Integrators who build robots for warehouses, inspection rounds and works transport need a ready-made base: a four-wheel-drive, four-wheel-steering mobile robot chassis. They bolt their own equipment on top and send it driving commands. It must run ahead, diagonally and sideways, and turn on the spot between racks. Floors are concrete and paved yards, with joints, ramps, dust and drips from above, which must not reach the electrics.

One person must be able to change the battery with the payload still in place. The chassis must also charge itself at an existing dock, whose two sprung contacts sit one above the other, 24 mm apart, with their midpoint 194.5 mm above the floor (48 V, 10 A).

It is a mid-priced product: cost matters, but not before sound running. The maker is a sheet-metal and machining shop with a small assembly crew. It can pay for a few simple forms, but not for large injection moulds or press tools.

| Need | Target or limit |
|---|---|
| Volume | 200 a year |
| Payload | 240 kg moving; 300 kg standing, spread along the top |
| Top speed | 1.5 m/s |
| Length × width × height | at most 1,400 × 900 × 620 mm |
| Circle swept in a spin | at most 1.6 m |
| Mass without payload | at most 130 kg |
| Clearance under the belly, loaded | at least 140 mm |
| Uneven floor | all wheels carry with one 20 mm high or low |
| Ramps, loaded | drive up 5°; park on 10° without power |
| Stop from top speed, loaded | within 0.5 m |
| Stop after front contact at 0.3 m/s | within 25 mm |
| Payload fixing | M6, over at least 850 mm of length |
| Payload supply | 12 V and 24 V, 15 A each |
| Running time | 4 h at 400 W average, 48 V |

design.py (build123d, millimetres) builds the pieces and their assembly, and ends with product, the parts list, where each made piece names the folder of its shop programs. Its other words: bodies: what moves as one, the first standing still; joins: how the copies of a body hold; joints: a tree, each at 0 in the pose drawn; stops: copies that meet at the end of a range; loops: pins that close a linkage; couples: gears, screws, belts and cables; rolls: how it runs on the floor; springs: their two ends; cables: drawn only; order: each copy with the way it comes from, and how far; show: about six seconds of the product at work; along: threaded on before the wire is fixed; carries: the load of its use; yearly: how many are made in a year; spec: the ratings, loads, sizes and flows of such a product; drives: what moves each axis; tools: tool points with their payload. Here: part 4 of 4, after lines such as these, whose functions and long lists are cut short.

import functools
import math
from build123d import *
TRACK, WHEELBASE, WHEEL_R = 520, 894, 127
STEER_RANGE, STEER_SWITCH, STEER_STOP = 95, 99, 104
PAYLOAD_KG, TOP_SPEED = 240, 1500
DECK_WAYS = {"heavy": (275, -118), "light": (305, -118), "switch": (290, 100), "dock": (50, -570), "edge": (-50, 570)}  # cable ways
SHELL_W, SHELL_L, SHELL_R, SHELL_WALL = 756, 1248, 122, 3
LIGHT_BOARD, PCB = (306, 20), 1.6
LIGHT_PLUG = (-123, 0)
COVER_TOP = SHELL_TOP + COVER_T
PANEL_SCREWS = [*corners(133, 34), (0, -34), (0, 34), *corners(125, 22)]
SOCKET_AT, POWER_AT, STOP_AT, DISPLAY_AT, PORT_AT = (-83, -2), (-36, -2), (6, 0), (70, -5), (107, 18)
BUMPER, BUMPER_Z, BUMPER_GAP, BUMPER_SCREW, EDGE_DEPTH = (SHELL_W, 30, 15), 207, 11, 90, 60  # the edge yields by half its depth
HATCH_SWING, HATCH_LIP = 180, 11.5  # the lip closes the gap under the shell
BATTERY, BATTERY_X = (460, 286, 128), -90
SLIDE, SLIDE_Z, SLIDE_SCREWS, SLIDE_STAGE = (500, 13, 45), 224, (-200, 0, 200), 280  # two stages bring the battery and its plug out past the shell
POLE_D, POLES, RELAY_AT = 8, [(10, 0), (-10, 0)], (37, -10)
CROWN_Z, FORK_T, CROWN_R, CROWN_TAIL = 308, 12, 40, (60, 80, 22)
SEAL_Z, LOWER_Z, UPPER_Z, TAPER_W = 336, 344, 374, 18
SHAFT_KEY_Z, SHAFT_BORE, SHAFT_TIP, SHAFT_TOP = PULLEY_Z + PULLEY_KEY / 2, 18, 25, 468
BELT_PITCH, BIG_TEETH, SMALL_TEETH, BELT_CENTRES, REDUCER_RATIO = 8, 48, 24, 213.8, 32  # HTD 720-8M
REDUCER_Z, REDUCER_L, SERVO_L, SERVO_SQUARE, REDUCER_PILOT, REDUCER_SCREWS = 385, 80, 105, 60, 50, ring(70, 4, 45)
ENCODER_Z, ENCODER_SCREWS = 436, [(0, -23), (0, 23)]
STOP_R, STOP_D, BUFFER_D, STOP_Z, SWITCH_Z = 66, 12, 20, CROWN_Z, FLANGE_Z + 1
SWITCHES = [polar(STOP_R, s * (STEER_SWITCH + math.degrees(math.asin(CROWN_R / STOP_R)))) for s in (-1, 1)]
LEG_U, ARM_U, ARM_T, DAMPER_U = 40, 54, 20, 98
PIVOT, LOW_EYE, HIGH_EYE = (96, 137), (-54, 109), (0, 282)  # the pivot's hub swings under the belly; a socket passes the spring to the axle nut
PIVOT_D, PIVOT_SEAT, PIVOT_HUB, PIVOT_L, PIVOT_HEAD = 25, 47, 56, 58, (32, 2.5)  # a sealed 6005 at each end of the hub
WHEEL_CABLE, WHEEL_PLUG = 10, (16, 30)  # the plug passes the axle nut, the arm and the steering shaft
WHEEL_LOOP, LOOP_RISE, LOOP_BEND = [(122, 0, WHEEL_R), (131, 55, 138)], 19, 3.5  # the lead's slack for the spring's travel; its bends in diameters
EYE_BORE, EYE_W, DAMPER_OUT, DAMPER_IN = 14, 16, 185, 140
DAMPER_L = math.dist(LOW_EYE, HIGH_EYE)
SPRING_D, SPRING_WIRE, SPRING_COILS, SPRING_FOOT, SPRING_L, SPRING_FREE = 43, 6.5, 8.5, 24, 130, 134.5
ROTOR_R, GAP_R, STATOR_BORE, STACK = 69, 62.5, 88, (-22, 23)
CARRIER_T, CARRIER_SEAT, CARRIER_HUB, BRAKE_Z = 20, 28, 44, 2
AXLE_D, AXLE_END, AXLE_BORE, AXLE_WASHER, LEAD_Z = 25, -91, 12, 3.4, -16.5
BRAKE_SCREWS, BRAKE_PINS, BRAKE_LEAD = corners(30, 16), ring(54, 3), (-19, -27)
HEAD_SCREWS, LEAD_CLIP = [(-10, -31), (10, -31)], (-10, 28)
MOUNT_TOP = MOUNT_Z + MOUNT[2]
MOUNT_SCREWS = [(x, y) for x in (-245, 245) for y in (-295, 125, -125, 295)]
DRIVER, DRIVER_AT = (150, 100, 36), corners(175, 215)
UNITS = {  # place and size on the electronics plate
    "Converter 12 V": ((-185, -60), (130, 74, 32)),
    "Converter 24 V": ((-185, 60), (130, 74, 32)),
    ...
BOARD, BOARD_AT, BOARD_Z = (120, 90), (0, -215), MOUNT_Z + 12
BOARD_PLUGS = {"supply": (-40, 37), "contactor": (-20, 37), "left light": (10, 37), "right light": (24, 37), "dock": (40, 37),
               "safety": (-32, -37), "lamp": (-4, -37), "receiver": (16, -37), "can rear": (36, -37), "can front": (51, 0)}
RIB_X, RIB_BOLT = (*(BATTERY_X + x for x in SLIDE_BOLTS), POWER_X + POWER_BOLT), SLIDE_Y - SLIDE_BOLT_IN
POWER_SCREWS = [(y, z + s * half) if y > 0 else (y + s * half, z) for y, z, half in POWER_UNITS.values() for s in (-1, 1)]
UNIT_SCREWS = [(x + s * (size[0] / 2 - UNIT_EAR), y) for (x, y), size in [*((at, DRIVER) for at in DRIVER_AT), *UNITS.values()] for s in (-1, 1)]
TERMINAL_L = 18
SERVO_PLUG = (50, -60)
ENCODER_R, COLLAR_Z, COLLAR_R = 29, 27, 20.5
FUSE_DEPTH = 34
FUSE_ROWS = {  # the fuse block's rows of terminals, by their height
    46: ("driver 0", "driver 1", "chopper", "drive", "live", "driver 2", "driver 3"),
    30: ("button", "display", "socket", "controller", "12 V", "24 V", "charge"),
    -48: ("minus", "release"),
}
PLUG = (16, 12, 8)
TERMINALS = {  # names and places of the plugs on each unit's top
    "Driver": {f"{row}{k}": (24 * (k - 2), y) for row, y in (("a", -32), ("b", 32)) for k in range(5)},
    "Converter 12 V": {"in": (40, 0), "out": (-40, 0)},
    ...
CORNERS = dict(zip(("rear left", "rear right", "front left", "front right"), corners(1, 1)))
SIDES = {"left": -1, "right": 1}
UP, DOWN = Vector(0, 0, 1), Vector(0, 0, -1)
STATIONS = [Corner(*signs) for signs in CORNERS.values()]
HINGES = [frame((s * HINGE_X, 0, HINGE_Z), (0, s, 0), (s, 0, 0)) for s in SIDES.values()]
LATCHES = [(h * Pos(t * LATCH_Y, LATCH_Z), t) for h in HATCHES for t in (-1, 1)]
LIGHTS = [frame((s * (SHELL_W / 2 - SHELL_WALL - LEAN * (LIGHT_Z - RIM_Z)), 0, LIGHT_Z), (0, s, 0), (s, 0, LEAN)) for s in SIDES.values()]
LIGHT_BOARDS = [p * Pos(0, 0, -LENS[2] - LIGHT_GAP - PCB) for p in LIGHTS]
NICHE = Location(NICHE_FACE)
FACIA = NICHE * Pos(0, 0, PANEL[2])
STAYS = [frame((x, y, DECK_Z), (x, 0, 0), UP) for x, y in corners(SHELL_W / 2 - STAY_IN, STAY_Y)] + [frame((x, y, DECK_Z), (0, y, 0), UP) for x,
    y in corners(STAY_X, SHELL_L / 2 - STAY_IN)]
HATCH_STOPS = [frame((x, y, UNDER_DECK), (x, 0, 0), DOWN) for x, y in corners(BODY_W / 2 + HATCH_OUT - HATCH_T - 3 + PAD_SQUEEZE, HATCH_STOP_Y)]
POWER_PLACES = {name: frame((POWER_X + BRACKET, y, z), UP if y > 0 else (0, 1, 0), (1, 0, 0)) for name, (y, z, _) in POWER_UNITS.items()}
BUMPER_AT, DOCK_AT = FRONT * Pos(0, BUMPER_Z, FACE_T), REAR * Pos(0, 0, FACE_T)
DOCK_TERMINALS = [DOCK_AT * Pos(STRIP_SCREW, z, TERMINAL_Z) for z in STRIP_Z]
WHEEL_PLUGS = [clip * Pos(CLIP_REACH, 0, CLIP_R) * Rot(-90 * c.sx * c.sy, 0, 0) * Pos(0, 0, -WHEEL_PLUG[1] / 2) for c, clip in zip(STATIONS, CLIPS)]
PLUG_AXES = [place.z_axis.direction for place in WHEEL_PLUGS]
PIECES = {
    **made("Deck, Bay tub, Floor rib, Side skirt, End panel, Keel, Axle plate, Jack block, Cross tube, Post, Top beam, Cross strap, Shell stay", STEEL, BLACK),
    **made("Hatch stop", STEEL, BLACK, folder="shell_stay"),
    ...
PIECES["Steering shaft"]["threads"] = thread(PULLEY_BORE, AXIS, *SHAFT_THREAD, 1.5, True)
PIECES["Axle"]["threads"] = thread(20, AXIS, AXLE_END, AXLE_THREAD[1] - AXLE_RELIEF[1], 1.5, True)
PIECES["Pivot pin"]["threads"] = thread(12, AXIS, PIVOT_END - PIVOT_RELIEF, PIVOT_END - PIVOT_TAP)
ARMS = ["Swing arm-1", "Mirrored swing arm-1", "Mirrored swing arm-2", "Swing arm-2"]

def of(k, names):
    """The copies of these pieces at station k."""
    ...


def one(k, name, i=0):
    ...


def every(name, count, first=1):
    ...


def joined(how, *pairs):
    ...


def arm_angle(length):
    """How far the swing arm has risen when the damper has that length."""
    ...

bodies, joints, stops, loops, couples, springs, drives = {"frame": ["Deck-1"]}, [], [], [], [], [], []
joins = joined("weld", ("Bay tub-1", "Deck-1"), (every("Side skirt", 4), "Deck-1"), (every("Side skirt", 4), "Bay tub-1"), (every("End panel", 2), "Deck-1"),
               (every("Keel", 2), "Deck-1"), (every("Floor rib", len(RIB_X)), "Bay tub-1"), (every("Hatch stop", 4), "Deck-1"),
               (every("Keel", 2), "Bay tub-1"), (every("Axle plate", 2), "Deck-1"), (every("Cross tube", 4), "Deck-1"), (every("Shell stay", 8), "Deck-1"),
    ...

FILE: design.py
joins += joined("press", (every("Plate standoff", len(MOUNT_SCREWS)), "Deck-1"), (every("Board standoff", 4), "Electronics plate-1"),
                (of(0, "Face stud"), "Dock plate-1"), (of(1, "Face stud"), "Bumper plate-1"),
                (every("Lid nut", 4), "Top cover-1"), ("Logic relay-1", "Fuse block-1"), (every("Unit nut", len(UNIT_SCREWS)), "Electronics plate-1"),
                *((of(k, "Gutter nut"), one(k, "Gutter")) for k in range(2)),
                (every("Power nut", len(POWER_SCREWS)) + every("Floor nut", 2, 5), "Power bracket-1"),
                *((every("Floor nut", 2, 2 * k + 1), one(k, "Slide bracket")) for k in range(2)))
joins += joined("glue", (every("Light lens", 2), "Shell-1"), ("Safety edge-1", "Bumper bar-1"), ("Seam strip-1", "Top cover-1"),
                *zip(every("Stay pad", 12), every("Shell stay", 8) + every("Hatch stop", 4)))
joins += joined("snap", (every("Grommet", len(DECK_WAYS)), "Deck-1"), ("Bumper grommet-1", "Bumper plate-1"), ("Battery display-1", "Interface plate-1"))

for k, (name, c) in enumerate(zip(CORNERS, STATIONS)):
    low, high = ([one(k, piece, i) for piece in ("Damper sleeve", "Damper washer", "Damper screw")] for i in (0, 1))
    bodies |= {
        f"{name} fork": of(k, "Steering shaft, Steering bearing cone, Cone spacer, Pulley key, Shaft pulley, Locknut, Steering encoder rotor, Encoder set screw, "
                              "Cable bush, Crown, Fork leg, Damper lug, Crown dowel, Crown screw, Pivot pin, Pivot shim, Pivot bearing inner ring, "
                              "Pivot spacer, Pivot washer, Pivot screw, Clip post, Cable clip, Clip screw, Wheel plug, Wheel socket") + high,
        f"{name} pinion": of(k, "Reducer output, Reducer pulley, Pulley washer, Pulley screw with thread lock"),
        f"{name} rotor": of(k, "Steering rotor, Reducer sun"),
        f"{name} arm": [ARMS[k], *low] + of(k, "Pivot bearing outer ring, Pivot retaining ring, Axle, Axle key, Axle spacer, Axle washer, Axle nut, Axle cable seal, "
                                               "Stator carrier, Carrier retaining ring, Wheel stator, Brake field, Brake screw, Encoder head, Head screw, "
                                               "Lead clip, Lead clip screw, Hub bearing inner ring, Cover bearing inner ring"),
        f"{name} wheel": of(k, "Hub, Magnet ring, Brake disc, Brake pin, Hub cover, Encoder ring, Cover O-ring, Axle seal, Hub screw, Tyre, "
                               "Hub bearing outer ring, Cover bearing outer ring, Bearing retaining ring"),
        f"{name} damper": of(k, "Damper body, Spring collar, Coil spring"),
        f"{name} rod": of(k, "Damper rod"),
    }
    travel = [arm_angle(DAMPER_OUT), arm_angle(DAMPER_IN)]
    # The controller keeps the steering within its range; limit switches and then stop pins lie beyond it.
    joints += [
        {"name": f"{name} steer", "type": "hinge", "on": "frame", "moves": f"{name} fork", "at": c.at(0, 0, UPPER_Z), "axis": UP,
         "range": [-STEER_RANGE, STEER_RANGE]},
        {"name": f"{name} pinion", "type": "hinge", "on": "frame", "moves": f"{name} pinion", "at": c.reducer.position, "axis": UP},
        {"name": f"{name} rotor", "type": "hinge", "on": "frame", "moves": f"{name} rotor", "at": c.servo.position, "axis": UP},
        {"name": f"{name} suspension", "type": "hinge", "on": f"{name} fork", "moves": f"{name} arm", "at": c.at(ARM_U + PIVOT_L / 2, *PIVOT), "axis": -c.across,
         "range": travel},
        {"name": f"{name} wheel", "type": "hinge", "on": f"{name} arm", "moves": f"{name} wheel", "at": c.wheel.position, "axis": [-1, 0, 0]},
        {"name": f"{name} damper eye", "type": "hinge", "on": f"{name} fork", "moves": f"{name} damper", "at": c.high_eye, "axis": c.u},
        {"name": f"{name} damper stroke", "type": "slide", "on": f"{name} damper", "moves": f"{name} rod", "at": c.low_eye, "axis": c.stroke,
         "range": [DAMPER_L - DAMPER_OUT, DAMPER_L - DAMPER_IN]},
    ]
    stops += [{"joint": f"{name} suspension", "at": end, "between": of(k, "Damper rod, Damper body")} for end in travel]
    loops.append({"between": [f"{name} rod", f"{name} arm"], "at": c.low_eye, "axis": c.u})
    couples += [{"follows": f"{name} pinion", "drive": f"{name} steer", "between": of(k, "Reducer pulley, Shaft pulley"), "belt": one(k, "Steering belt")},
                {"follows": f"{name} rotor", "drive": f"{name} pinion", "ratio": REDUCER_RATIO, "between": of(k, "Reducer sun, Reducer output"), "unit": True}]
    springs.append({"copy": one(k, "Coil spring"), "from": [f"{name} rod", c.low_eye + c.stroke * SPRING_FOOT],
                    "to": [f"{name} damper", c.low_eye + c.stroke * (SPRING_FOOT + SPRING_L)]})
    # The four brakes hold 1000 N, 1.5 times what pulls the laden robot down 10 degrees.
    drives += [{"joint": f"{name} steer", "by": of(k, "Steering motor, Steering rotor"), "rated": 30, "peak": 60, "speed": 180},
               {"joint": f"{name} wheel", "by": of(k, "Wheel stator, Magnet ring"), "rated": 22, "peak": 60, "speed": round(math.degrees(TOP_SPEED / WHEEL_R)),
                "brake": True}]
    joins += joined("weld", (of(k, "Fork leg, Damper lug"), one(k, "Crown")), (of(k, "Stop pin, Jack block"), one(k // 2, "Axle plate")))
    joins += joined("snap", (one(k, "Carrier retaining ring"), one(k, "Axle")), (one(k, "Bearing retaining ring"), one(k, "Hub cover")),
                    (of(k, "Pivot retaining ring"), ARMS[k]))
    joins += joined("clamp", (one(k, "Wheel socket"), one(k, "Cable clip")))
    # Pins, and bearing rings in aluminium, also take retaining compound.
    joins += joined("press", (of(k, "Steering bearing cup, Steering seal"), one(k, "Steering housing")),
                    (of(k, "Crown dowel, Cable bush"), one(k, "Steering shaft")), (one(k, "Pivot pin"), one(k, "Fork leg")),
                    (of(k, "Pivot bearing outer ring"), ARMS[k]), (of(k, "Stator carrier, Axle cable seal"), one(k, "Axle")),
                    (of(k, "Hub bearing outer ring, Brake pin"), one(k, "Hub")), (of(k, "Cover bearing outer ring, Axle seal"), one(k, "Hub cover")),
                    *zip(of(k, "Stop buffer"), of(k, "Stop pin")))
    joins += joined("glue", (one(k, "Wheel stator"), one(k, "Stator carrier")), (of(k, "Magnet ring, Tyre"), one(k, "Hub")),
                    (one(k, "Encoder ring"), one(k, "Hub cover")))

OPEN = {}
for k, (name, s) in enumerate(SIDES.items()):
    bodies[f"{name} hatch"] = of(k, "Hatch, Hinge hatch leaf") + of(2 * k, "Latch body, Latch nut") + of(2 * k + 1, "Latch body, Latch nut")
    OPEN[name] = {f"{name} latch {i + 1}": 90 for i in range(2)}
    # Shut, its latches hold the hatch on its pads, and open it hangs from its hinge, 10 above the floor when laden; the hand holds it only on the way
    joints.append({"name": f"{name} hatch", "type": "hinge", "on": "frame", "moves": f"{name} hatch", "at": HINGES[k].position, "axis": [0, s, 0],
                   "range": [0, HATCH_SWING], "after": OPEN[name], "holds_by": "hand"})
    for i, latch_name in enumerate(OPEN[name]):
        place, hand = LATCHES[2 * k + i]
        bodies[latch_name] = of(2 * k + i, "Latch handle, Latch cam, Cam washer, Cam screw with thread lock")
        joints.append({"name": latch_name, "type": "hinge", "on": f"{name} hatch", "moves": latch_name, "at": place.position, "axis": [s * hand, 0, 0],
                       "range": [0, 90], "holds_by": of(2 * k + i, "Latch body, Latch handle")})
SLIDE_UNIT = "Slide rail, Slide middle member, Slide runner"
SLIDE_STAGES = {"rear slide": ("frame", of(0, SLIDE_UNIT)[:2]), "front slide": ("frame", of(1, SLIDE_UNIT)[:2]), "battery": ("rear slide", of(0, SLIDE_UNIT)[1:])}
bodies |= {"rear slide": ["Slide middle member-1"], "front slide": ["Slide middle member-2"],
           "battery": ["Battery tray-1", "Battery-1", *every("Battery thumb screw", 2), *every("Slide runner", 2), *every("Tray screw with thread lock", 6)]}
drawn = OPEN["left"] | {"left hatch": HATCH_SWING}
for stage, (carrier, members) in SLIDE_STAGES.items():
    joints.append({"name": stage, "type": "slide", "on": carrier, "moves": stage, "at": [BATTERY_X, 0, SLIDE_Z], "axis": [-1, 0, 0], "range": [0, SLIDE_STAGE],
                   "after": drawn, "holds_by": members})
    stops += [{"joint": stage, "at": end, "between": members[::-1]} for end in (0, SLIDE_STAGE)]
    drawn = drawn | {stage: SLIDE_STAGE}

# ---------------------------------------------------------------- order of assembly


def put(names, way=None, travel=60, **more):
    step = {"put": [names] if isinstance(names, str) else names, **more}
    return step if way is None else step | {"from": way, "travel": travel}


def group(name, *steps):
    return {"group": name, "steps": list(steps)}


X, Y = Vector(1, 0, 0), Vector(0, 1, 0)
PIVOT_BEARING = "Pivot bearing inner ring, Pivot bearing outer ring"
order = [
    group("tub", put("Bay tub-1"), put(every("Floor rib", len(RIB_X)), UP, 170)),
    put("Deck-1"), put(every("Plate standoff", len(MOUNT_SCREWS)), DOWN, 20), put(every("Axle plate", 2), UP), put(every("Stop pin", 8), DOWN),
    put(every("Jack block", 4), UP, 30), put(every("Hatch stop", 4), DOWN, 30),
    put(every("Cross tube", 4), UP), put("@tub", DOWN), put(every("Keel", 2), DOWN), put(every("Side skirt", 4), DOWN, 170),
    put(every("End panel", 2), DOWN, 170), put(every("Shell stay", 8), UP), put(every("Post", 8), UP), put(every("Top beam", 2), UP),
    put(every("Rail boss", 12) + every("Cross strap", 3), UP, 30),
    put(every("Stop buffer", 8), DOWN, 30), put(every("Grommet", len(DECK_WAYS)), UP, 20),
    *(put(one(k, "Stay pad"), stay.x_axis.direction, 10) for k, stay in enumerate(STAYS + HATCH_STOPS)),
    *(put(one(k, "Jack screw with thread lock"), -c.u, 40) for k, c in enumerate(STATIONS)),
]
for k, (name, c) in enumerate(zip(CORNERS, STATIONS)):
    out, lower, upper = -c.u, *([one(k, f"Steering bearing {part}", i) for part in ("cup", "cone")] for i in (0, 1))
    order += [
        group(f"{name} head", put(one(k, "Steering housing")), put(lower, DOWN, 40), put(one(k, "Steering seal"), DOWN, 20),
              put(one(k, "Steering shaft"), DOWN, 150), put(one(k, "Cone spacer"), UP, 110), put(upper, UP, 110), put(one(k, "Crown dowel"), DOWN, 30),
              put(one(k, "Pulley key"), c.u, 20)),
        put(f"@{name} head", UP, 60), put(of(k, "Housing screw"), UP, 200), put(of(k, "Limit switch"), UP, 30), put(of(k, "Switch nut"), UP, 30),
        group(f"{name} servo", put(of(k, "Reducer case, Reducer output, Reducer sun")), put(of(k, "Steering motor, Steering rotor"), DOWN, 40),
              put(of(k, "Motor screw"), DOWN, 110), put(one(k, "Motor bracket"), UP, 90), put(of(k, "Reducer screw with thread lock"), UP, 20)),
        put(f"@{name} servo", UP, 200), put(one(k, "Reducer pulley"), UP, 40), put(one(k, "Pulley washer"), UP, 20),
        put(one(k, "Pulley screw with thread lock"), UP, 20),
        put(one(k, "Steering belt"), path=[25 * c.u, 72 * UP, 400 * out]), put(one(k, "Shaft pulley"), UP, 90), put(one(k, "Locknut"), UP, 60),
        # The jack screw tensions the belt; then the bracket is screwed down.
        put(of(k, "Bracket washer"), UP, 20), put(of(k, "Bracket screw with thread lock"), UP, 20),
        group(f"{name} encoder", put(one(k, "Encoder bracket")), put(of(k, "Steering encoder, Steering encoder rotor"), UP, 20),
              put(of(k, "Encoder screw with thread lock"), DOWN, 20)),
        put(f"@{name} encoder", UP, 45), put(of(k, "Encoder bracket screw with thread lock"), UP, 20), put(one(k, "Encoder set screw"), c.u, 15),
        put(one(k, "Cable bush"), UP, 20),
        group(f"{name} fork", put(one(k, "Crown")), put(one(k, "Fork leg"), DOWN), put(one(k, "Damper lug"), DOWN)),
        group(f"{name} arm", put(ARMS[k]), put(one(k, "Pivot retaining ring"), out, 20), put(one(k, "Pivot retaining ring", 1), c.u, 20),
              put(of(k, PIVOT_BEARING)[::2], out, 20), put(one(k, "Pivot spacer"), c.u, 50), put(of(k, PIVOT_BEARING)[1::2], c.u, 20)),
        group(f"{name} socket", put(one(k, "Wheel socket")), put(one(k, "Cable clip"), PLUG_AXES[k], 30)),
        group(f"{name} damper", put(of(k, "Damper body, Damper rod")), put(one(k, "Coil spring"), c.stroke, 180), put(one(k, "Spring collar"), c.stroke, 50),
              put(of(k, "Damper sleeve"), out, 30)),
        # The pivot screw is tightened to 60 N m, no more: the pin's thin head takes its pull.
        group(f"{name} leg", put(f"@{name} fork"), put(one(k, "Pivot pin"), out, 80), put(one(k, "Pivot shim"), c.u, 70), put(f"@{name} arm", c.u, 70),
              put(one(k, "Pivot washer"), c.u, 20), put(one(k, "Pivot screw"), c.u, 40), put(one(k, "Clip post"), c.u, 20), put(f"@{name} socket", c.u, 30),
              put(one(k, "Clip screw"), c.u, 30), put(f"@{name} damper", c.u), put(of(k, "Damper washer"), c.u, 30), put(of(k, "Damper screw"), c.u)),
        put(f"@{name} leg", DOWN, 200), put(of(k, "Crown screw"), DOWN, 200),
        group(f"{name} stator", put(one(k, "Axle")), put(one(k, "Axle key"), c.wheel.x_axis.direction, 20), put(one(k, "Stator carrier"), out, 70),
              put(one(k, "Carrier retaining ring"), out, 50), put(one(k, "Wheel stator"), c.u, 120), put(of(k, "Brake field, Brake disc"), out, 50),
              put(of(k, "Brake screw"), c.u, 40), put(of(k, "Encoder head, Lead clip"), c.u, 30), put(of(k, "Head screw, Lead clip screw"), c.u, 20)),
        group(f"{name} cover", put(one(k, "Hub cover")), put(of(k, "Cover bearing inner ring, Cover bearing outer ring"), out, 20),
              put(one(k, "Bearing retaining ring"), out, 20), put(one(k, "Axle seal"), c.u, 20), put(one(k, "Encoder ring"), out, 20),
              put(one(k, "Cover O-ring"), out, 20)),
        # A fixture guides the axle against the magnets' pull; the journal slides 7 into its bearing before the brake meets its pins.
        group(f"{name} wheel", put(one(k, "Hub")), put(of(k, "Hub bearing inner ring, Hub bearing outer ring"), c.u, 90), put(of(k, "Brake pin"), c.u, 90),
              put(one(k, "Magnet ring"), c.u, 70), put(one(k, "Tyre"), c.u, 80), put(f"@{name} stator", c.u, 90), put(f"@{name} cover", c.u, 70),
              put(of(k, "Hub screw"), c.u, 20), put(one(k, "Axle spacer"), c.u, 60), put(one(k, "Axle key", 1), c.wheel.x_axis.direction, 20)),
        # The axle nut is tightened to 120 N m, no more: the axle is hollow.
        put(f"@{name} wheel", out, 200), put(one(k, "Axle washer"), c.u, 60), put(one(k, "Axle nut"), c.u, 60), put(one(k, "Axle cable seal"), c.u, 20),
        put(one(k, "Wheel plug"), path=[-20 * PLUG_AXES[k], -35 * c.v, 150 * DOWN]),
    ]
order += [
    group("power", put("Power bracket-1"), put(every("Power nut", len(POWER_SCREWS)), -X, 10), put(every("Floor nut", 2, 5), UP, 10),
          put(["Battery socket-1", *every("Socket contact", 2)], X, 40), put(["Main fuse-1", "Main switch-1", "Release switch-1", "Fuse block-1"], X, 40),
          put(every("Power screw", len(POWER_SCREWS)), X, 20), put("Logic relay-1", X, 20)),
    put("@power", X, 220), put(every("Floor screw with thread lock", 2, 5), DOWN, 20),
]
for k, s in enumerate((-1, 1)):
    order.append(group(f"slide {k + 1}", put(one(k, "Slide bracket")), put(every("Floor nut", 2, 2 * k + 1), UP, 10),
                       put(of(k, SLIDE_UNIT), -s * Y, 30), put(of(k, "Slide screw with thread lock"), s * Y, 20)))
order += [
    group("battery", put("Battery tray-1"), put("@slide 1", -Y), put("@slide 2", Y), put(of(0, "Tray screw with thread lock"), Y, 20),
          put(of(1, "Tray screw with thread lock"), -Y, 20), put("Battery-1", UP), put(every("Battery thumb screw", 2), -X, 20)),
    put("@battery", -X, 600), put(every("Floor screw with thread lock", 4), DOWN, 20),
]
for k, (name, s) in enumerate(SIDES.items()):
    both = lambda pieces: of(2 * k, pieces) + of(2 * k + 1, pieces)
    order += [
        group(f"{name} hatch", put(one(k, "Hatch")), put(of(k, "Hinge floor leaf, Hinge hatch leaf"), -s * X, 30),
              *(put(of(2 * k + i, "Latch body, Latch handle"), s * X, 20) for i in range(2)), put(both("Latch nut"), -s * X, 15)),
        put(f"@{name} hatch", s * X), put(every("Floor screw with thread lock", 3, 7 + 3 * k), DOWN, 20),
        *(put(one(2 * k + i, piece), path=[-12 * s * X, 68 * s * LATCHES[i][1] * Y, -240 * s * X, 300 * UP])
          for piece in ("Latch cam", "Cam washer", "Cam screw with thread lock") for i in range(2)),
    ]
FACING = NICHE.z_axis.direction
order += [
    group("electrics", put("Electronics plate-1"), put(every("Board standoff", 4) + every("Unit nut", len(UNIT_SCREWS)), DOWN, 20),
          put(every("Driver", 4) + [f"{name}-1" for name in UNITS], UP, 20), put(every("Unit screw with nylon patch", len(UNIT_SCREWS)), UP, 20),
          put("Control board-1", UP, 20), put(every("Board screw", 4), UP, 20)),
    put("@electrics", path=[[0, 0, 30], [-700, 0, 0]]), put(every("Plate screw with thread lock", len(MOUNT_SCREWS)), UP, 20),
    group("dock", put("Dock plate-1"), put(of(0, "Face stud"), -Y, 20), put("Insulator-1", -Y), put(every("Insulator screw", 3), -Y, 30),
          put(every("Insulator nut", 3), Y, 20), put(every("Terminal sleeve", 2), Y, 20), put(every("Charging strip", 2), -Y), put(every("Strip screw", 4), -Y, 30),
          put(every("Ring terminal", 2), Y, 20), put(every("Strip nut", 4), Y, 20)),
    put("@dock", -Y), put(of(0, "Face nut"), Y, 15),
    group("bumper", put("Bumper plate-1"), put(of(1, "Face stud"), Y, 20), put("Bumper grommet-1", Y, 10), put(every("Bumper spacer", 2), Y), put("Bumper bar-1", Y),
          put(every("Bumper screw", 2), -Y, 35), put("Safety edge-1", Y)),
    put("@bumper", Y), put(of(1, "Face nut"), -Y, 15),
    group("panel", put("Interface plate-1"), put(["User socket-1", "Power button-1", "Stop button-1", "Battery display-1", "CAN socket-1"], FACING),
          put(every("Socket screw", 4), FACING, 20), put(every("Socket nut", 4) + every("Button nut", 2) + ["CAN socket nut-1"], -FACING)),
    group("shell", put("Shell-1"), put("@panel", FACING), put("Panel frame-1", -FACING), put(every("Panel screw", len(PANEL_SCREWS)), FACING, 20),
          *(put(of(k, piece), -LIGHTS[k].z_axis.direction, 20) for k in range(2) for piece in ("Light lens", "Light spacer", "Light board", "Light screw"))),
    group("cover", put("Top cover-1"), put(every("Lid nut", 4), DOWN, 10), put("Seam strip-1", DOWN, 10)),
    *(group(f"{name} gutter", put(one(k, "Gutter")), put(of(k, "Gutter nut"), DOWN, 10)) for k, name in enumerate(SIDES)),
    *(put(f"@{name} gutter", s * X, 120) for name, s in SIDES.items()), put(every("Gutter screw with thread lock", 6), UP, 20),
    put("@shell", UP, 220), put(every("Cover spacer", 6), UP, 10), put("@cover", UP), put("Nose cover-1", UP), put(every("Cover screw", 6), UP, 20),
    put(every("Rail", 2), UP), put(every("Rail screw", 12), UP, 30), put("Service lid-1", UP), put(every("Lid screw with nylon patch", 4), UP, 20),
]

# ---------------------------------------------------------------- supply and harness


def lead(d, *way, body="frame", finish="black rubber", bend=3.3):
    """A cable along a line of points, its corners rounded to bend diameters. A name among the points changes the body that holds it."""
    held = []
    for item in way:
        if isinstance(item, str):
            body = item
        else:
            held.append((body, Vector(item)))
    runs = [(b - a).normalized() for (_, a), (_, b) in zip(held, held[1:])]
    through = [[*held[0], runs[0]]]
    for (holder, corner), before, after in zip(held[1:], runs, runs[1:]):
        reach = bend * d * math.tan(math.radians(before.get_angle(after)) / 2)
        for point, run in ((corner - before * reach, before), (corner + after * reach, after)):
            if (point - through[-1][1]).length > 1:
                through.append([holder, point, run])
    return {"d": d, "finish": finish, "through": through + [[*held[-1], runs[-1]]]}

def plug(name, terminal, k=0):
    (x, y), size = (DRIVER_AT[k], DRIVER) if name == "Driver" else UNITS[name]
    return Vector(x, y, MOUNT_TOP + size[2] + PLUG[2]) + Vector(TERMINALS[name][terminal])


def driver_plug(k, outer, place):
    """A plug of a station's driver, in the row toward its axle or away from it, counted from outboard."""
    c = STATIONS[k]
    return plug("Driver", f"{'a' if (c.sy < 0) == outer else 'b'}{place if c.sx < 0 else 4 - place}", k)


def header(name):
    return Vector(*BOARD_AT, BOARD_Z + PCB) + Vector(BOARD_PLUGS[name])


def onto(end, z):
    return (end.X, end.Y, z), end


def hop(d, a, b, z, **more):
    return lead(d, *reversed(onto(a, z)), *onto(b, z), **more)


def point(place, x, y, z):
    return (place * Pos(x, y, z)).position


def from_panel(d, at, deep, z, *rest):
    bend = point(FACIA, *at, -deep - 4 * d - 2)
    return lead(d, point(FACIA, *at, -deep), bend, (bend.X, bend.Y, z), *rest)


def in_bay(name, x, y, deep):
    return point(POWER_PLACES[name], x, y, deep)


def across_bay(d, a, b, x, **more):
    return lead(d, a, (x, a.Y, a.Z), (x, b.Y, b.Z), b, **more)


FUSES = {name: in_bay("Fuse block", 12 * (k - 3) + 60 * (y < 0), y, FUSE_DEPTH + 6) for y, row in FUSE_ROWS.items() for k, name in enumerate(row)}


def riser(name, z):
    """From a terminal of the fuse block up through the deck."""
    start = FUSES[name]
    x = DECK_WAYS["heavy" if name in FUSE_ROWS[max(FUSE_ROWS)] else "light"][0]
    return start, (x, start.Y, start.Z), (x, start.Y, z)


def branch(d, name, end, z):
    return lead(d, *riser(name, z), *onto(end, z), finish=RED)


# Rails. Every fuse, the main switch and the release switch lie behind the right hatch.
#   48 V, 80 A: battery > socket > main fuse > main switch > contactor, and on to the fuse block's live bus; back by its negative bar. 16 mm2 throughout.
#   Drive bus, behind the contactor: a 40 A fuse and 2 x 6 mm2 to each driver, 10 A to the brake chopper. The controller holds the battery's current to 80 A.
#   Logic bus, behind a 30 A fuse and the logic relay: 7.5 A and 15 A to the user's converters, 10 A to the user socket, 2 A each to display and logic converter.
#     The latching power button switches the relay's coil from the live bus (2 A). Off, nothing draws current and the user socket is dead.
#   24 V, 15 A and 12 V, 15 A: user socket, on 2.5 mm2.  12 V, 2.5 A: control board, which feeds safety controller, contactor, lights and receiver.
#   48 V, 10 A from the dock: strips > charge relay > 15 A fuse > live bus. The dock's own voltage closes the relay, so a flat or switched-off robot charges;
#     the relay's diode keeps the strips dead off the dock, and its signal contact tells the board. The dock's brushes stand 3.5 under the empty robot's strips.
# Each driver: wheel motor (14 A, 35 A peak, on 3 x 1.5 mm2), its Hall sensors, encoder and brake by one hybrid cable through the steering shaft to the plug on
#   the fork; steering servo (10 A peak) by a hybrid cable; absolute encoder and two limit switches on its inputs. It makes the 24 V for brake and switches.
# Stop: both contacts of the stop button, and the safety edge, go to the safety controller, which watches them for shorts and the contactor by its mirror contact.
#   Its instant output has the motors brake at their peak (0.23 m from top speed, laden), but sideways at no more than 3 m/s2: the control board gives all
#   drivers one ramp, 3 over the sine of the steering angle, and without its word they keep to 3.
#   The ramp bounds every driving command too, since a sideways start or reversal at full torque would tip the robot as well.
#   After 0.7 s the safety controller's two delayed outputs open each driver's safe-torque-off
#   and brake circuit, and the contactor's coil. The edge stops a robot that creeps at 0.3 m/s within 22 mm; faster travel is the payload's scanner's to guard.
#   With the edge pressed, the remote or the bus may ask the board for the override: for 10 s the robot can then back away, at 0.2 m/s. It never overrides the button.
# The release switch, at PUSH, opens the stop loop and feeds each driver's forced release from the live bus (5 A), so that the robot can be pushed when it is off
#   or stopped; with a flat battery, a charger on the strips feeds that bus.
# CAN runs from the panel's socket through the rear drivers, the control board and the front drivers to the battery, with 120 ohms at each end.
RED, YELLOW = "#b02a20 plastic", "#e0c020 plastic"
cables = []
for k, (name, c) in enumerate(zip(CORNERS, STATIONS)):
    arm, under, over, lying = f"{name} arm", CROWN_Z - 12, SHAFT_TOP + 35, -CARRIER_T / 2 - 1.5
    inside = lambda *xyz: point(c.wheel, *xyz)
    near, far = (c.at(*place, SWITCH_Z + 40) for place in reversed(SWITCHES))
    servo_plug = point(c.servo, SERVO_PLUG[0], 0, SERVO_PLUG[1])
    plug_end, socket_end = (point(WHEEL_PLUGS[k], 0, 0, s * WHEEL_PLUG[1]) for s in (-1, 1))
    rising = PLUG_AXES[k]
    cables += [
        lead(WHEEL_CABLE, inside(0, 0, LEAD_Z - 16), c.at(*WHEEL_LOOP[0]), f"{name} fork", c.at(*WHEEL_LOOP[1]), plug_end - rising * LOOP_RISE, plug_end,
             body=arm, bend=LOOP_BEND),
        lead(WHEEL_CABLE, socket_end, socket_end + rising * ((under - socket_end.Z) / rising.Z), c.at(28, 62, under), c.at(0, 0, under),
             "frame", c.at(0, 0, over), *onto(driver_plug(k, True, 0), over), body=f"{name} fork"),
        # Three phases and the Hall sensors' lead lie on the carrier under their clip; the encoder's and the brake's leave on the other side.
        *(lead(d, inside(x, 0, LEAD_Z - 16), inside(x, 0, z), inside(x, 16, z), inside(side, 23, lying), inside(side, STATOR_BORE / 2 - 2.5, lying), body=arm, finish=RED)
          for d, x, z, side in ((2.8, -3, LEAD_Z + 1, -3), (2.8, 0, LEAD_Z + 1, 0), (2.8, 3, LEAD_Z + 1, 3), (2, 2, LEAD_Z - 1.6, 6))),
        lead(2, inside(2, -3, LEAD_Z - 16), inside(2, -3, LEAD_Z + 1), inside(2, HEAD_SCREWS[0][1] + 5, LEAD_Z + 1), body=arm),
        lead(2, inside(-2, -3, LEAD_Z - 16), inside(-2, -3, LEAD_Z + 1), inside(-2, -19, LEAD_Z + 1), inside(*BRAKE_LEAD, LEAD_Z + 1), inside(*BRAKE_LEAD, BRAKE_Z),
             body=arm),
        lead(7, servo_plug, (servo_plug.X, servo_plug.Y, REDUCER_Z), (servo_plug.X, c.sy * 320, REDUCER_Z), *onto(driver_plug(k, True, 4), 430),
             finish="#d9731a plastic"),
        lead(4, c.at(0, ENCODER_R, ENCODER_Z + 11), c.at(0, 70, ENCODER_Z + 11), *onto(driver_plug(k, True, 1), ENCODER_Z + 11)),
        lead(3, near, (near.X, near.Y, 384), (near.X, c.sy * 330, 384), *onto(driver_plug(k, True, 2), 412)),
        lead(3, far, (far.X, far.Y, 384), c.at(66, -50, 384), c.at(66, 125, 384), *onto(driver_plug(k, True, 3), 406)),
        branch(9, f"driver {k}", driver_plug(k, False, 1), (425, 425, 452, 440)[k]),
        hop(5, plug("Safety controller", f"driver {k}"), driver_plug(k, False, 2), 416, finish=YELLOW),
    ]
WAY_X, WAY_Y = DECK_WAYS["switch"]
PLUS, MINUS = (in_bay("Battery socket", *pole, 30) for pole in POLES)
SWITCHED, RELEASED, SIGNAL = in_bay("Main switch", 24, 20, 42), in_bay("Release switch", 15, 0, 36), in_bay("Battery socket", 22, 10, 28)
cables += [
    across_bay(8, PLUS, in_bay("Main fuse", 24, 0, 34), 245, finish=RED),
    across_bay(8, in_bay("Main fuse", -24, 0, 34), in_bay("Main switch", -24, -20, 42), 256, finish=RED),
    lead(8, SWITCHED, (WAY_X, SWITCHED.Y, SWITCHED.Z), (WAY_X, SWITCHED.Y, 450), *onto(plug("Contactor", "in"), 450), finish=RED),
    across_bay(8, MINUS, FUSES["minus"], 256),
    lead(4, SIGNAL, (WAY_X, SIGNAL.Y, SIGNAL.Z), (WAY_X, WAY_Y - 25, 295), (WAY_X, WAY_Y - 25, 480), *onto(driver_plug(2, False, 3), 480)),
    across_bay(4, FUSES["release"], in_bay("Release switch", -15, 0, 36), 270, finish=RED),
    lead(5, RELEASED, (WAY_X, RELEASED.Y, RELEASED.Z), (WAY_X, WAY_Y + 25, 300), (WAY_X, WAY_Y + 25, 468), *onto(plug("Safety controller", "release"), 468),
         finish=YELLOW),
    branch(8, "live", plug("Contactor", "tap"), 474),
    branch(8, "drive", plug("Contactor", "out"), 464),
    branch(6, "chopper", plug("Brake chopper", "in"), 484),
    branch(6, "12 V", plug("Converter 12 V", "in"), 433),
    branch(6, "24 V", plug("Converter 24 V", "in"), 412),
    branch(6, "charge", plug("Charge relay", "out"), 420),
    branch(4, "controller", plug("Logic converter", "in"), 400),
    hop(4, plug("Logic converter", "out"), header("supply"), 402, finish=RED),
    hop(5, plug("Safety controller", "board"), header("safety"), 428, finish=YELLOW),
    hop(3, plug("Safety controller", "contactor"), plug("Contactor", "mirror"), 426, finish=YELLOW),
    hop(3, plug("Contactor", "coil"), header("contactor"), 440),
    hop(3, plug("Charge relay", "sense"), header("dock"), 404),
    hop(3, plug("Receiver", "out"), header("receiver"), 456),
    hop(4, header("can rear"), driver_plug(0, False, 4), 408),
    hop(4, driver_plug(0, False, 3), driver_plug(1, False, 3), 418),
    hop(4, header("can front"), driver_plug(3, False, 3), 472),
    hop(4, driver_plug(3, False, 4), driver_plug(2, False, 4), 408),
    from_panel(4, PORT_AT, 20, 452, *onto(driver_plug(1, False, 4), 452)),
    from_panel(5, STOP_AT, 42, 440, *onto(plug("Safety controller", "button"), 440)),
    from_panel(3, (POWER_AT[0], POWER_AT[1] - 4), 34, 446, *onto(header("lamp"), 446)),
    from_panel(4, (POWER_AT[0], POWER_AT[1] + 4), 34, 490, *reversed(riser("button", 490))),
    from_panel(3, DISPLAY_AT, 18, 462, (100, -330, 462), *reversed(riser("display", 462))),
    from_panel(6, (SOCKET_AT[0] - 5, SOCKET_AT[1] + 3), 18, 460, (-120, -330, 460), *onto(plug("Converter 12 V", "out"), 460)),
    from_panel(6, (SOCKET_AT[0], SOCKET_AT[1] - 5), 18, 470, (-112, -330, 470), *onto(plug("Converter 24 V", "out"), 470)),
    from_panel(6, (SOCKET_AT[0] + 5, SOCKET_AT[1] + 3), 18, 480, *reversed(riser("socket", 480))),
    lead(4, point(BUMPER_AT, 0, 0, BUMPER_GAP + BUMPER[2]), (0, DECK_WAYS["edge"][1], BUMPER_Z), (*DECK_WAYS["edge"], 290), (*DECK_WAYS["edge"], 486),
         *onto(plug("Safety controller", "edge"), 486)),
]
for terminal, x, pole, finish in zip(DOCK_TERMINALS, (32, 44), ("minus", "plus"), ("black rubber", RED)):
    y, start = DECK_WAYS["dock"][1], point(terminal, -TERMINAL_L, 0, -2.8)
    cables.append(lead(4, start, start - 23 * X, (x, y, 290), (x, y, 444), (x, -330, 444), *onto(plug("Charge relay", pole), 444), finish=finish))
for name, board in zip(SIDES, LIGHT_BOARDS):
    bend = point(board, *LIGHT_PLUG, -30)
    cables.append(lead(3, point(board, *LIGHT_PLUG, 0), bend, (bend.X, bend.Y, 432), *onto(header(f"{name} light"), 432)))

# ---------------------------------------------------------------- product

SPIN = round(math.degrees(math.atan2(WHEELBASE, TRACK)))


def steered(angle):
    return {f"{name} steer": angle(sx, sy) for name, (sx, sy) in CORNERS.items()}


product = {
    "name": "Four-wheel-steering mobile robot chassis",
    "yearly": 200,
    "pieces": PIECES,
    "bodies": bodies,
    "joins": joins,
    "joints": joints,
    "stops": stops,
    "loops": loops,
    "couples": couples,
    "springs": springs,
    "drives": drives,
    "rolls": {"along": [0, 1, 0], "wheels": [[f"{name} wheel", one(k, "Tyre")] for k, name in enumerate(CORNERS)]},
    "tools": [{"on": "Top cover-1", "at": [0, 0, COVER_TOP], "payload_kg": PAYLOAD_KG}],
    "carries": [{"on": every("Rail", 2), "newtons": 2950}],
    "cables": cables,
    "order": order,
    "show": [
        {"light": True, "seconds": 0.3},
        {"move": {"roll": 600}, "seconds": 1.2},
        {"move": steered(lambda sx, sy: 25 * sy), "seconds": 0.7},
        {"move": steered(lambda sx, sy: 90), "seconds": 1},
        {"move": steered(lambda sx, sy: SPIN * sx * sy), "seconds": 1.2},
        {"move": steered(lambda sx, sy: 0), "seconds": 0.8},
        {"move": {"roll": 0}, "seconds": 1.2},
    ],
    "spec": {"size": [SHELL_W, 1318, 550], "grams": 130000, "volts": 48, "watts": 400, "run_hours": 4},
}
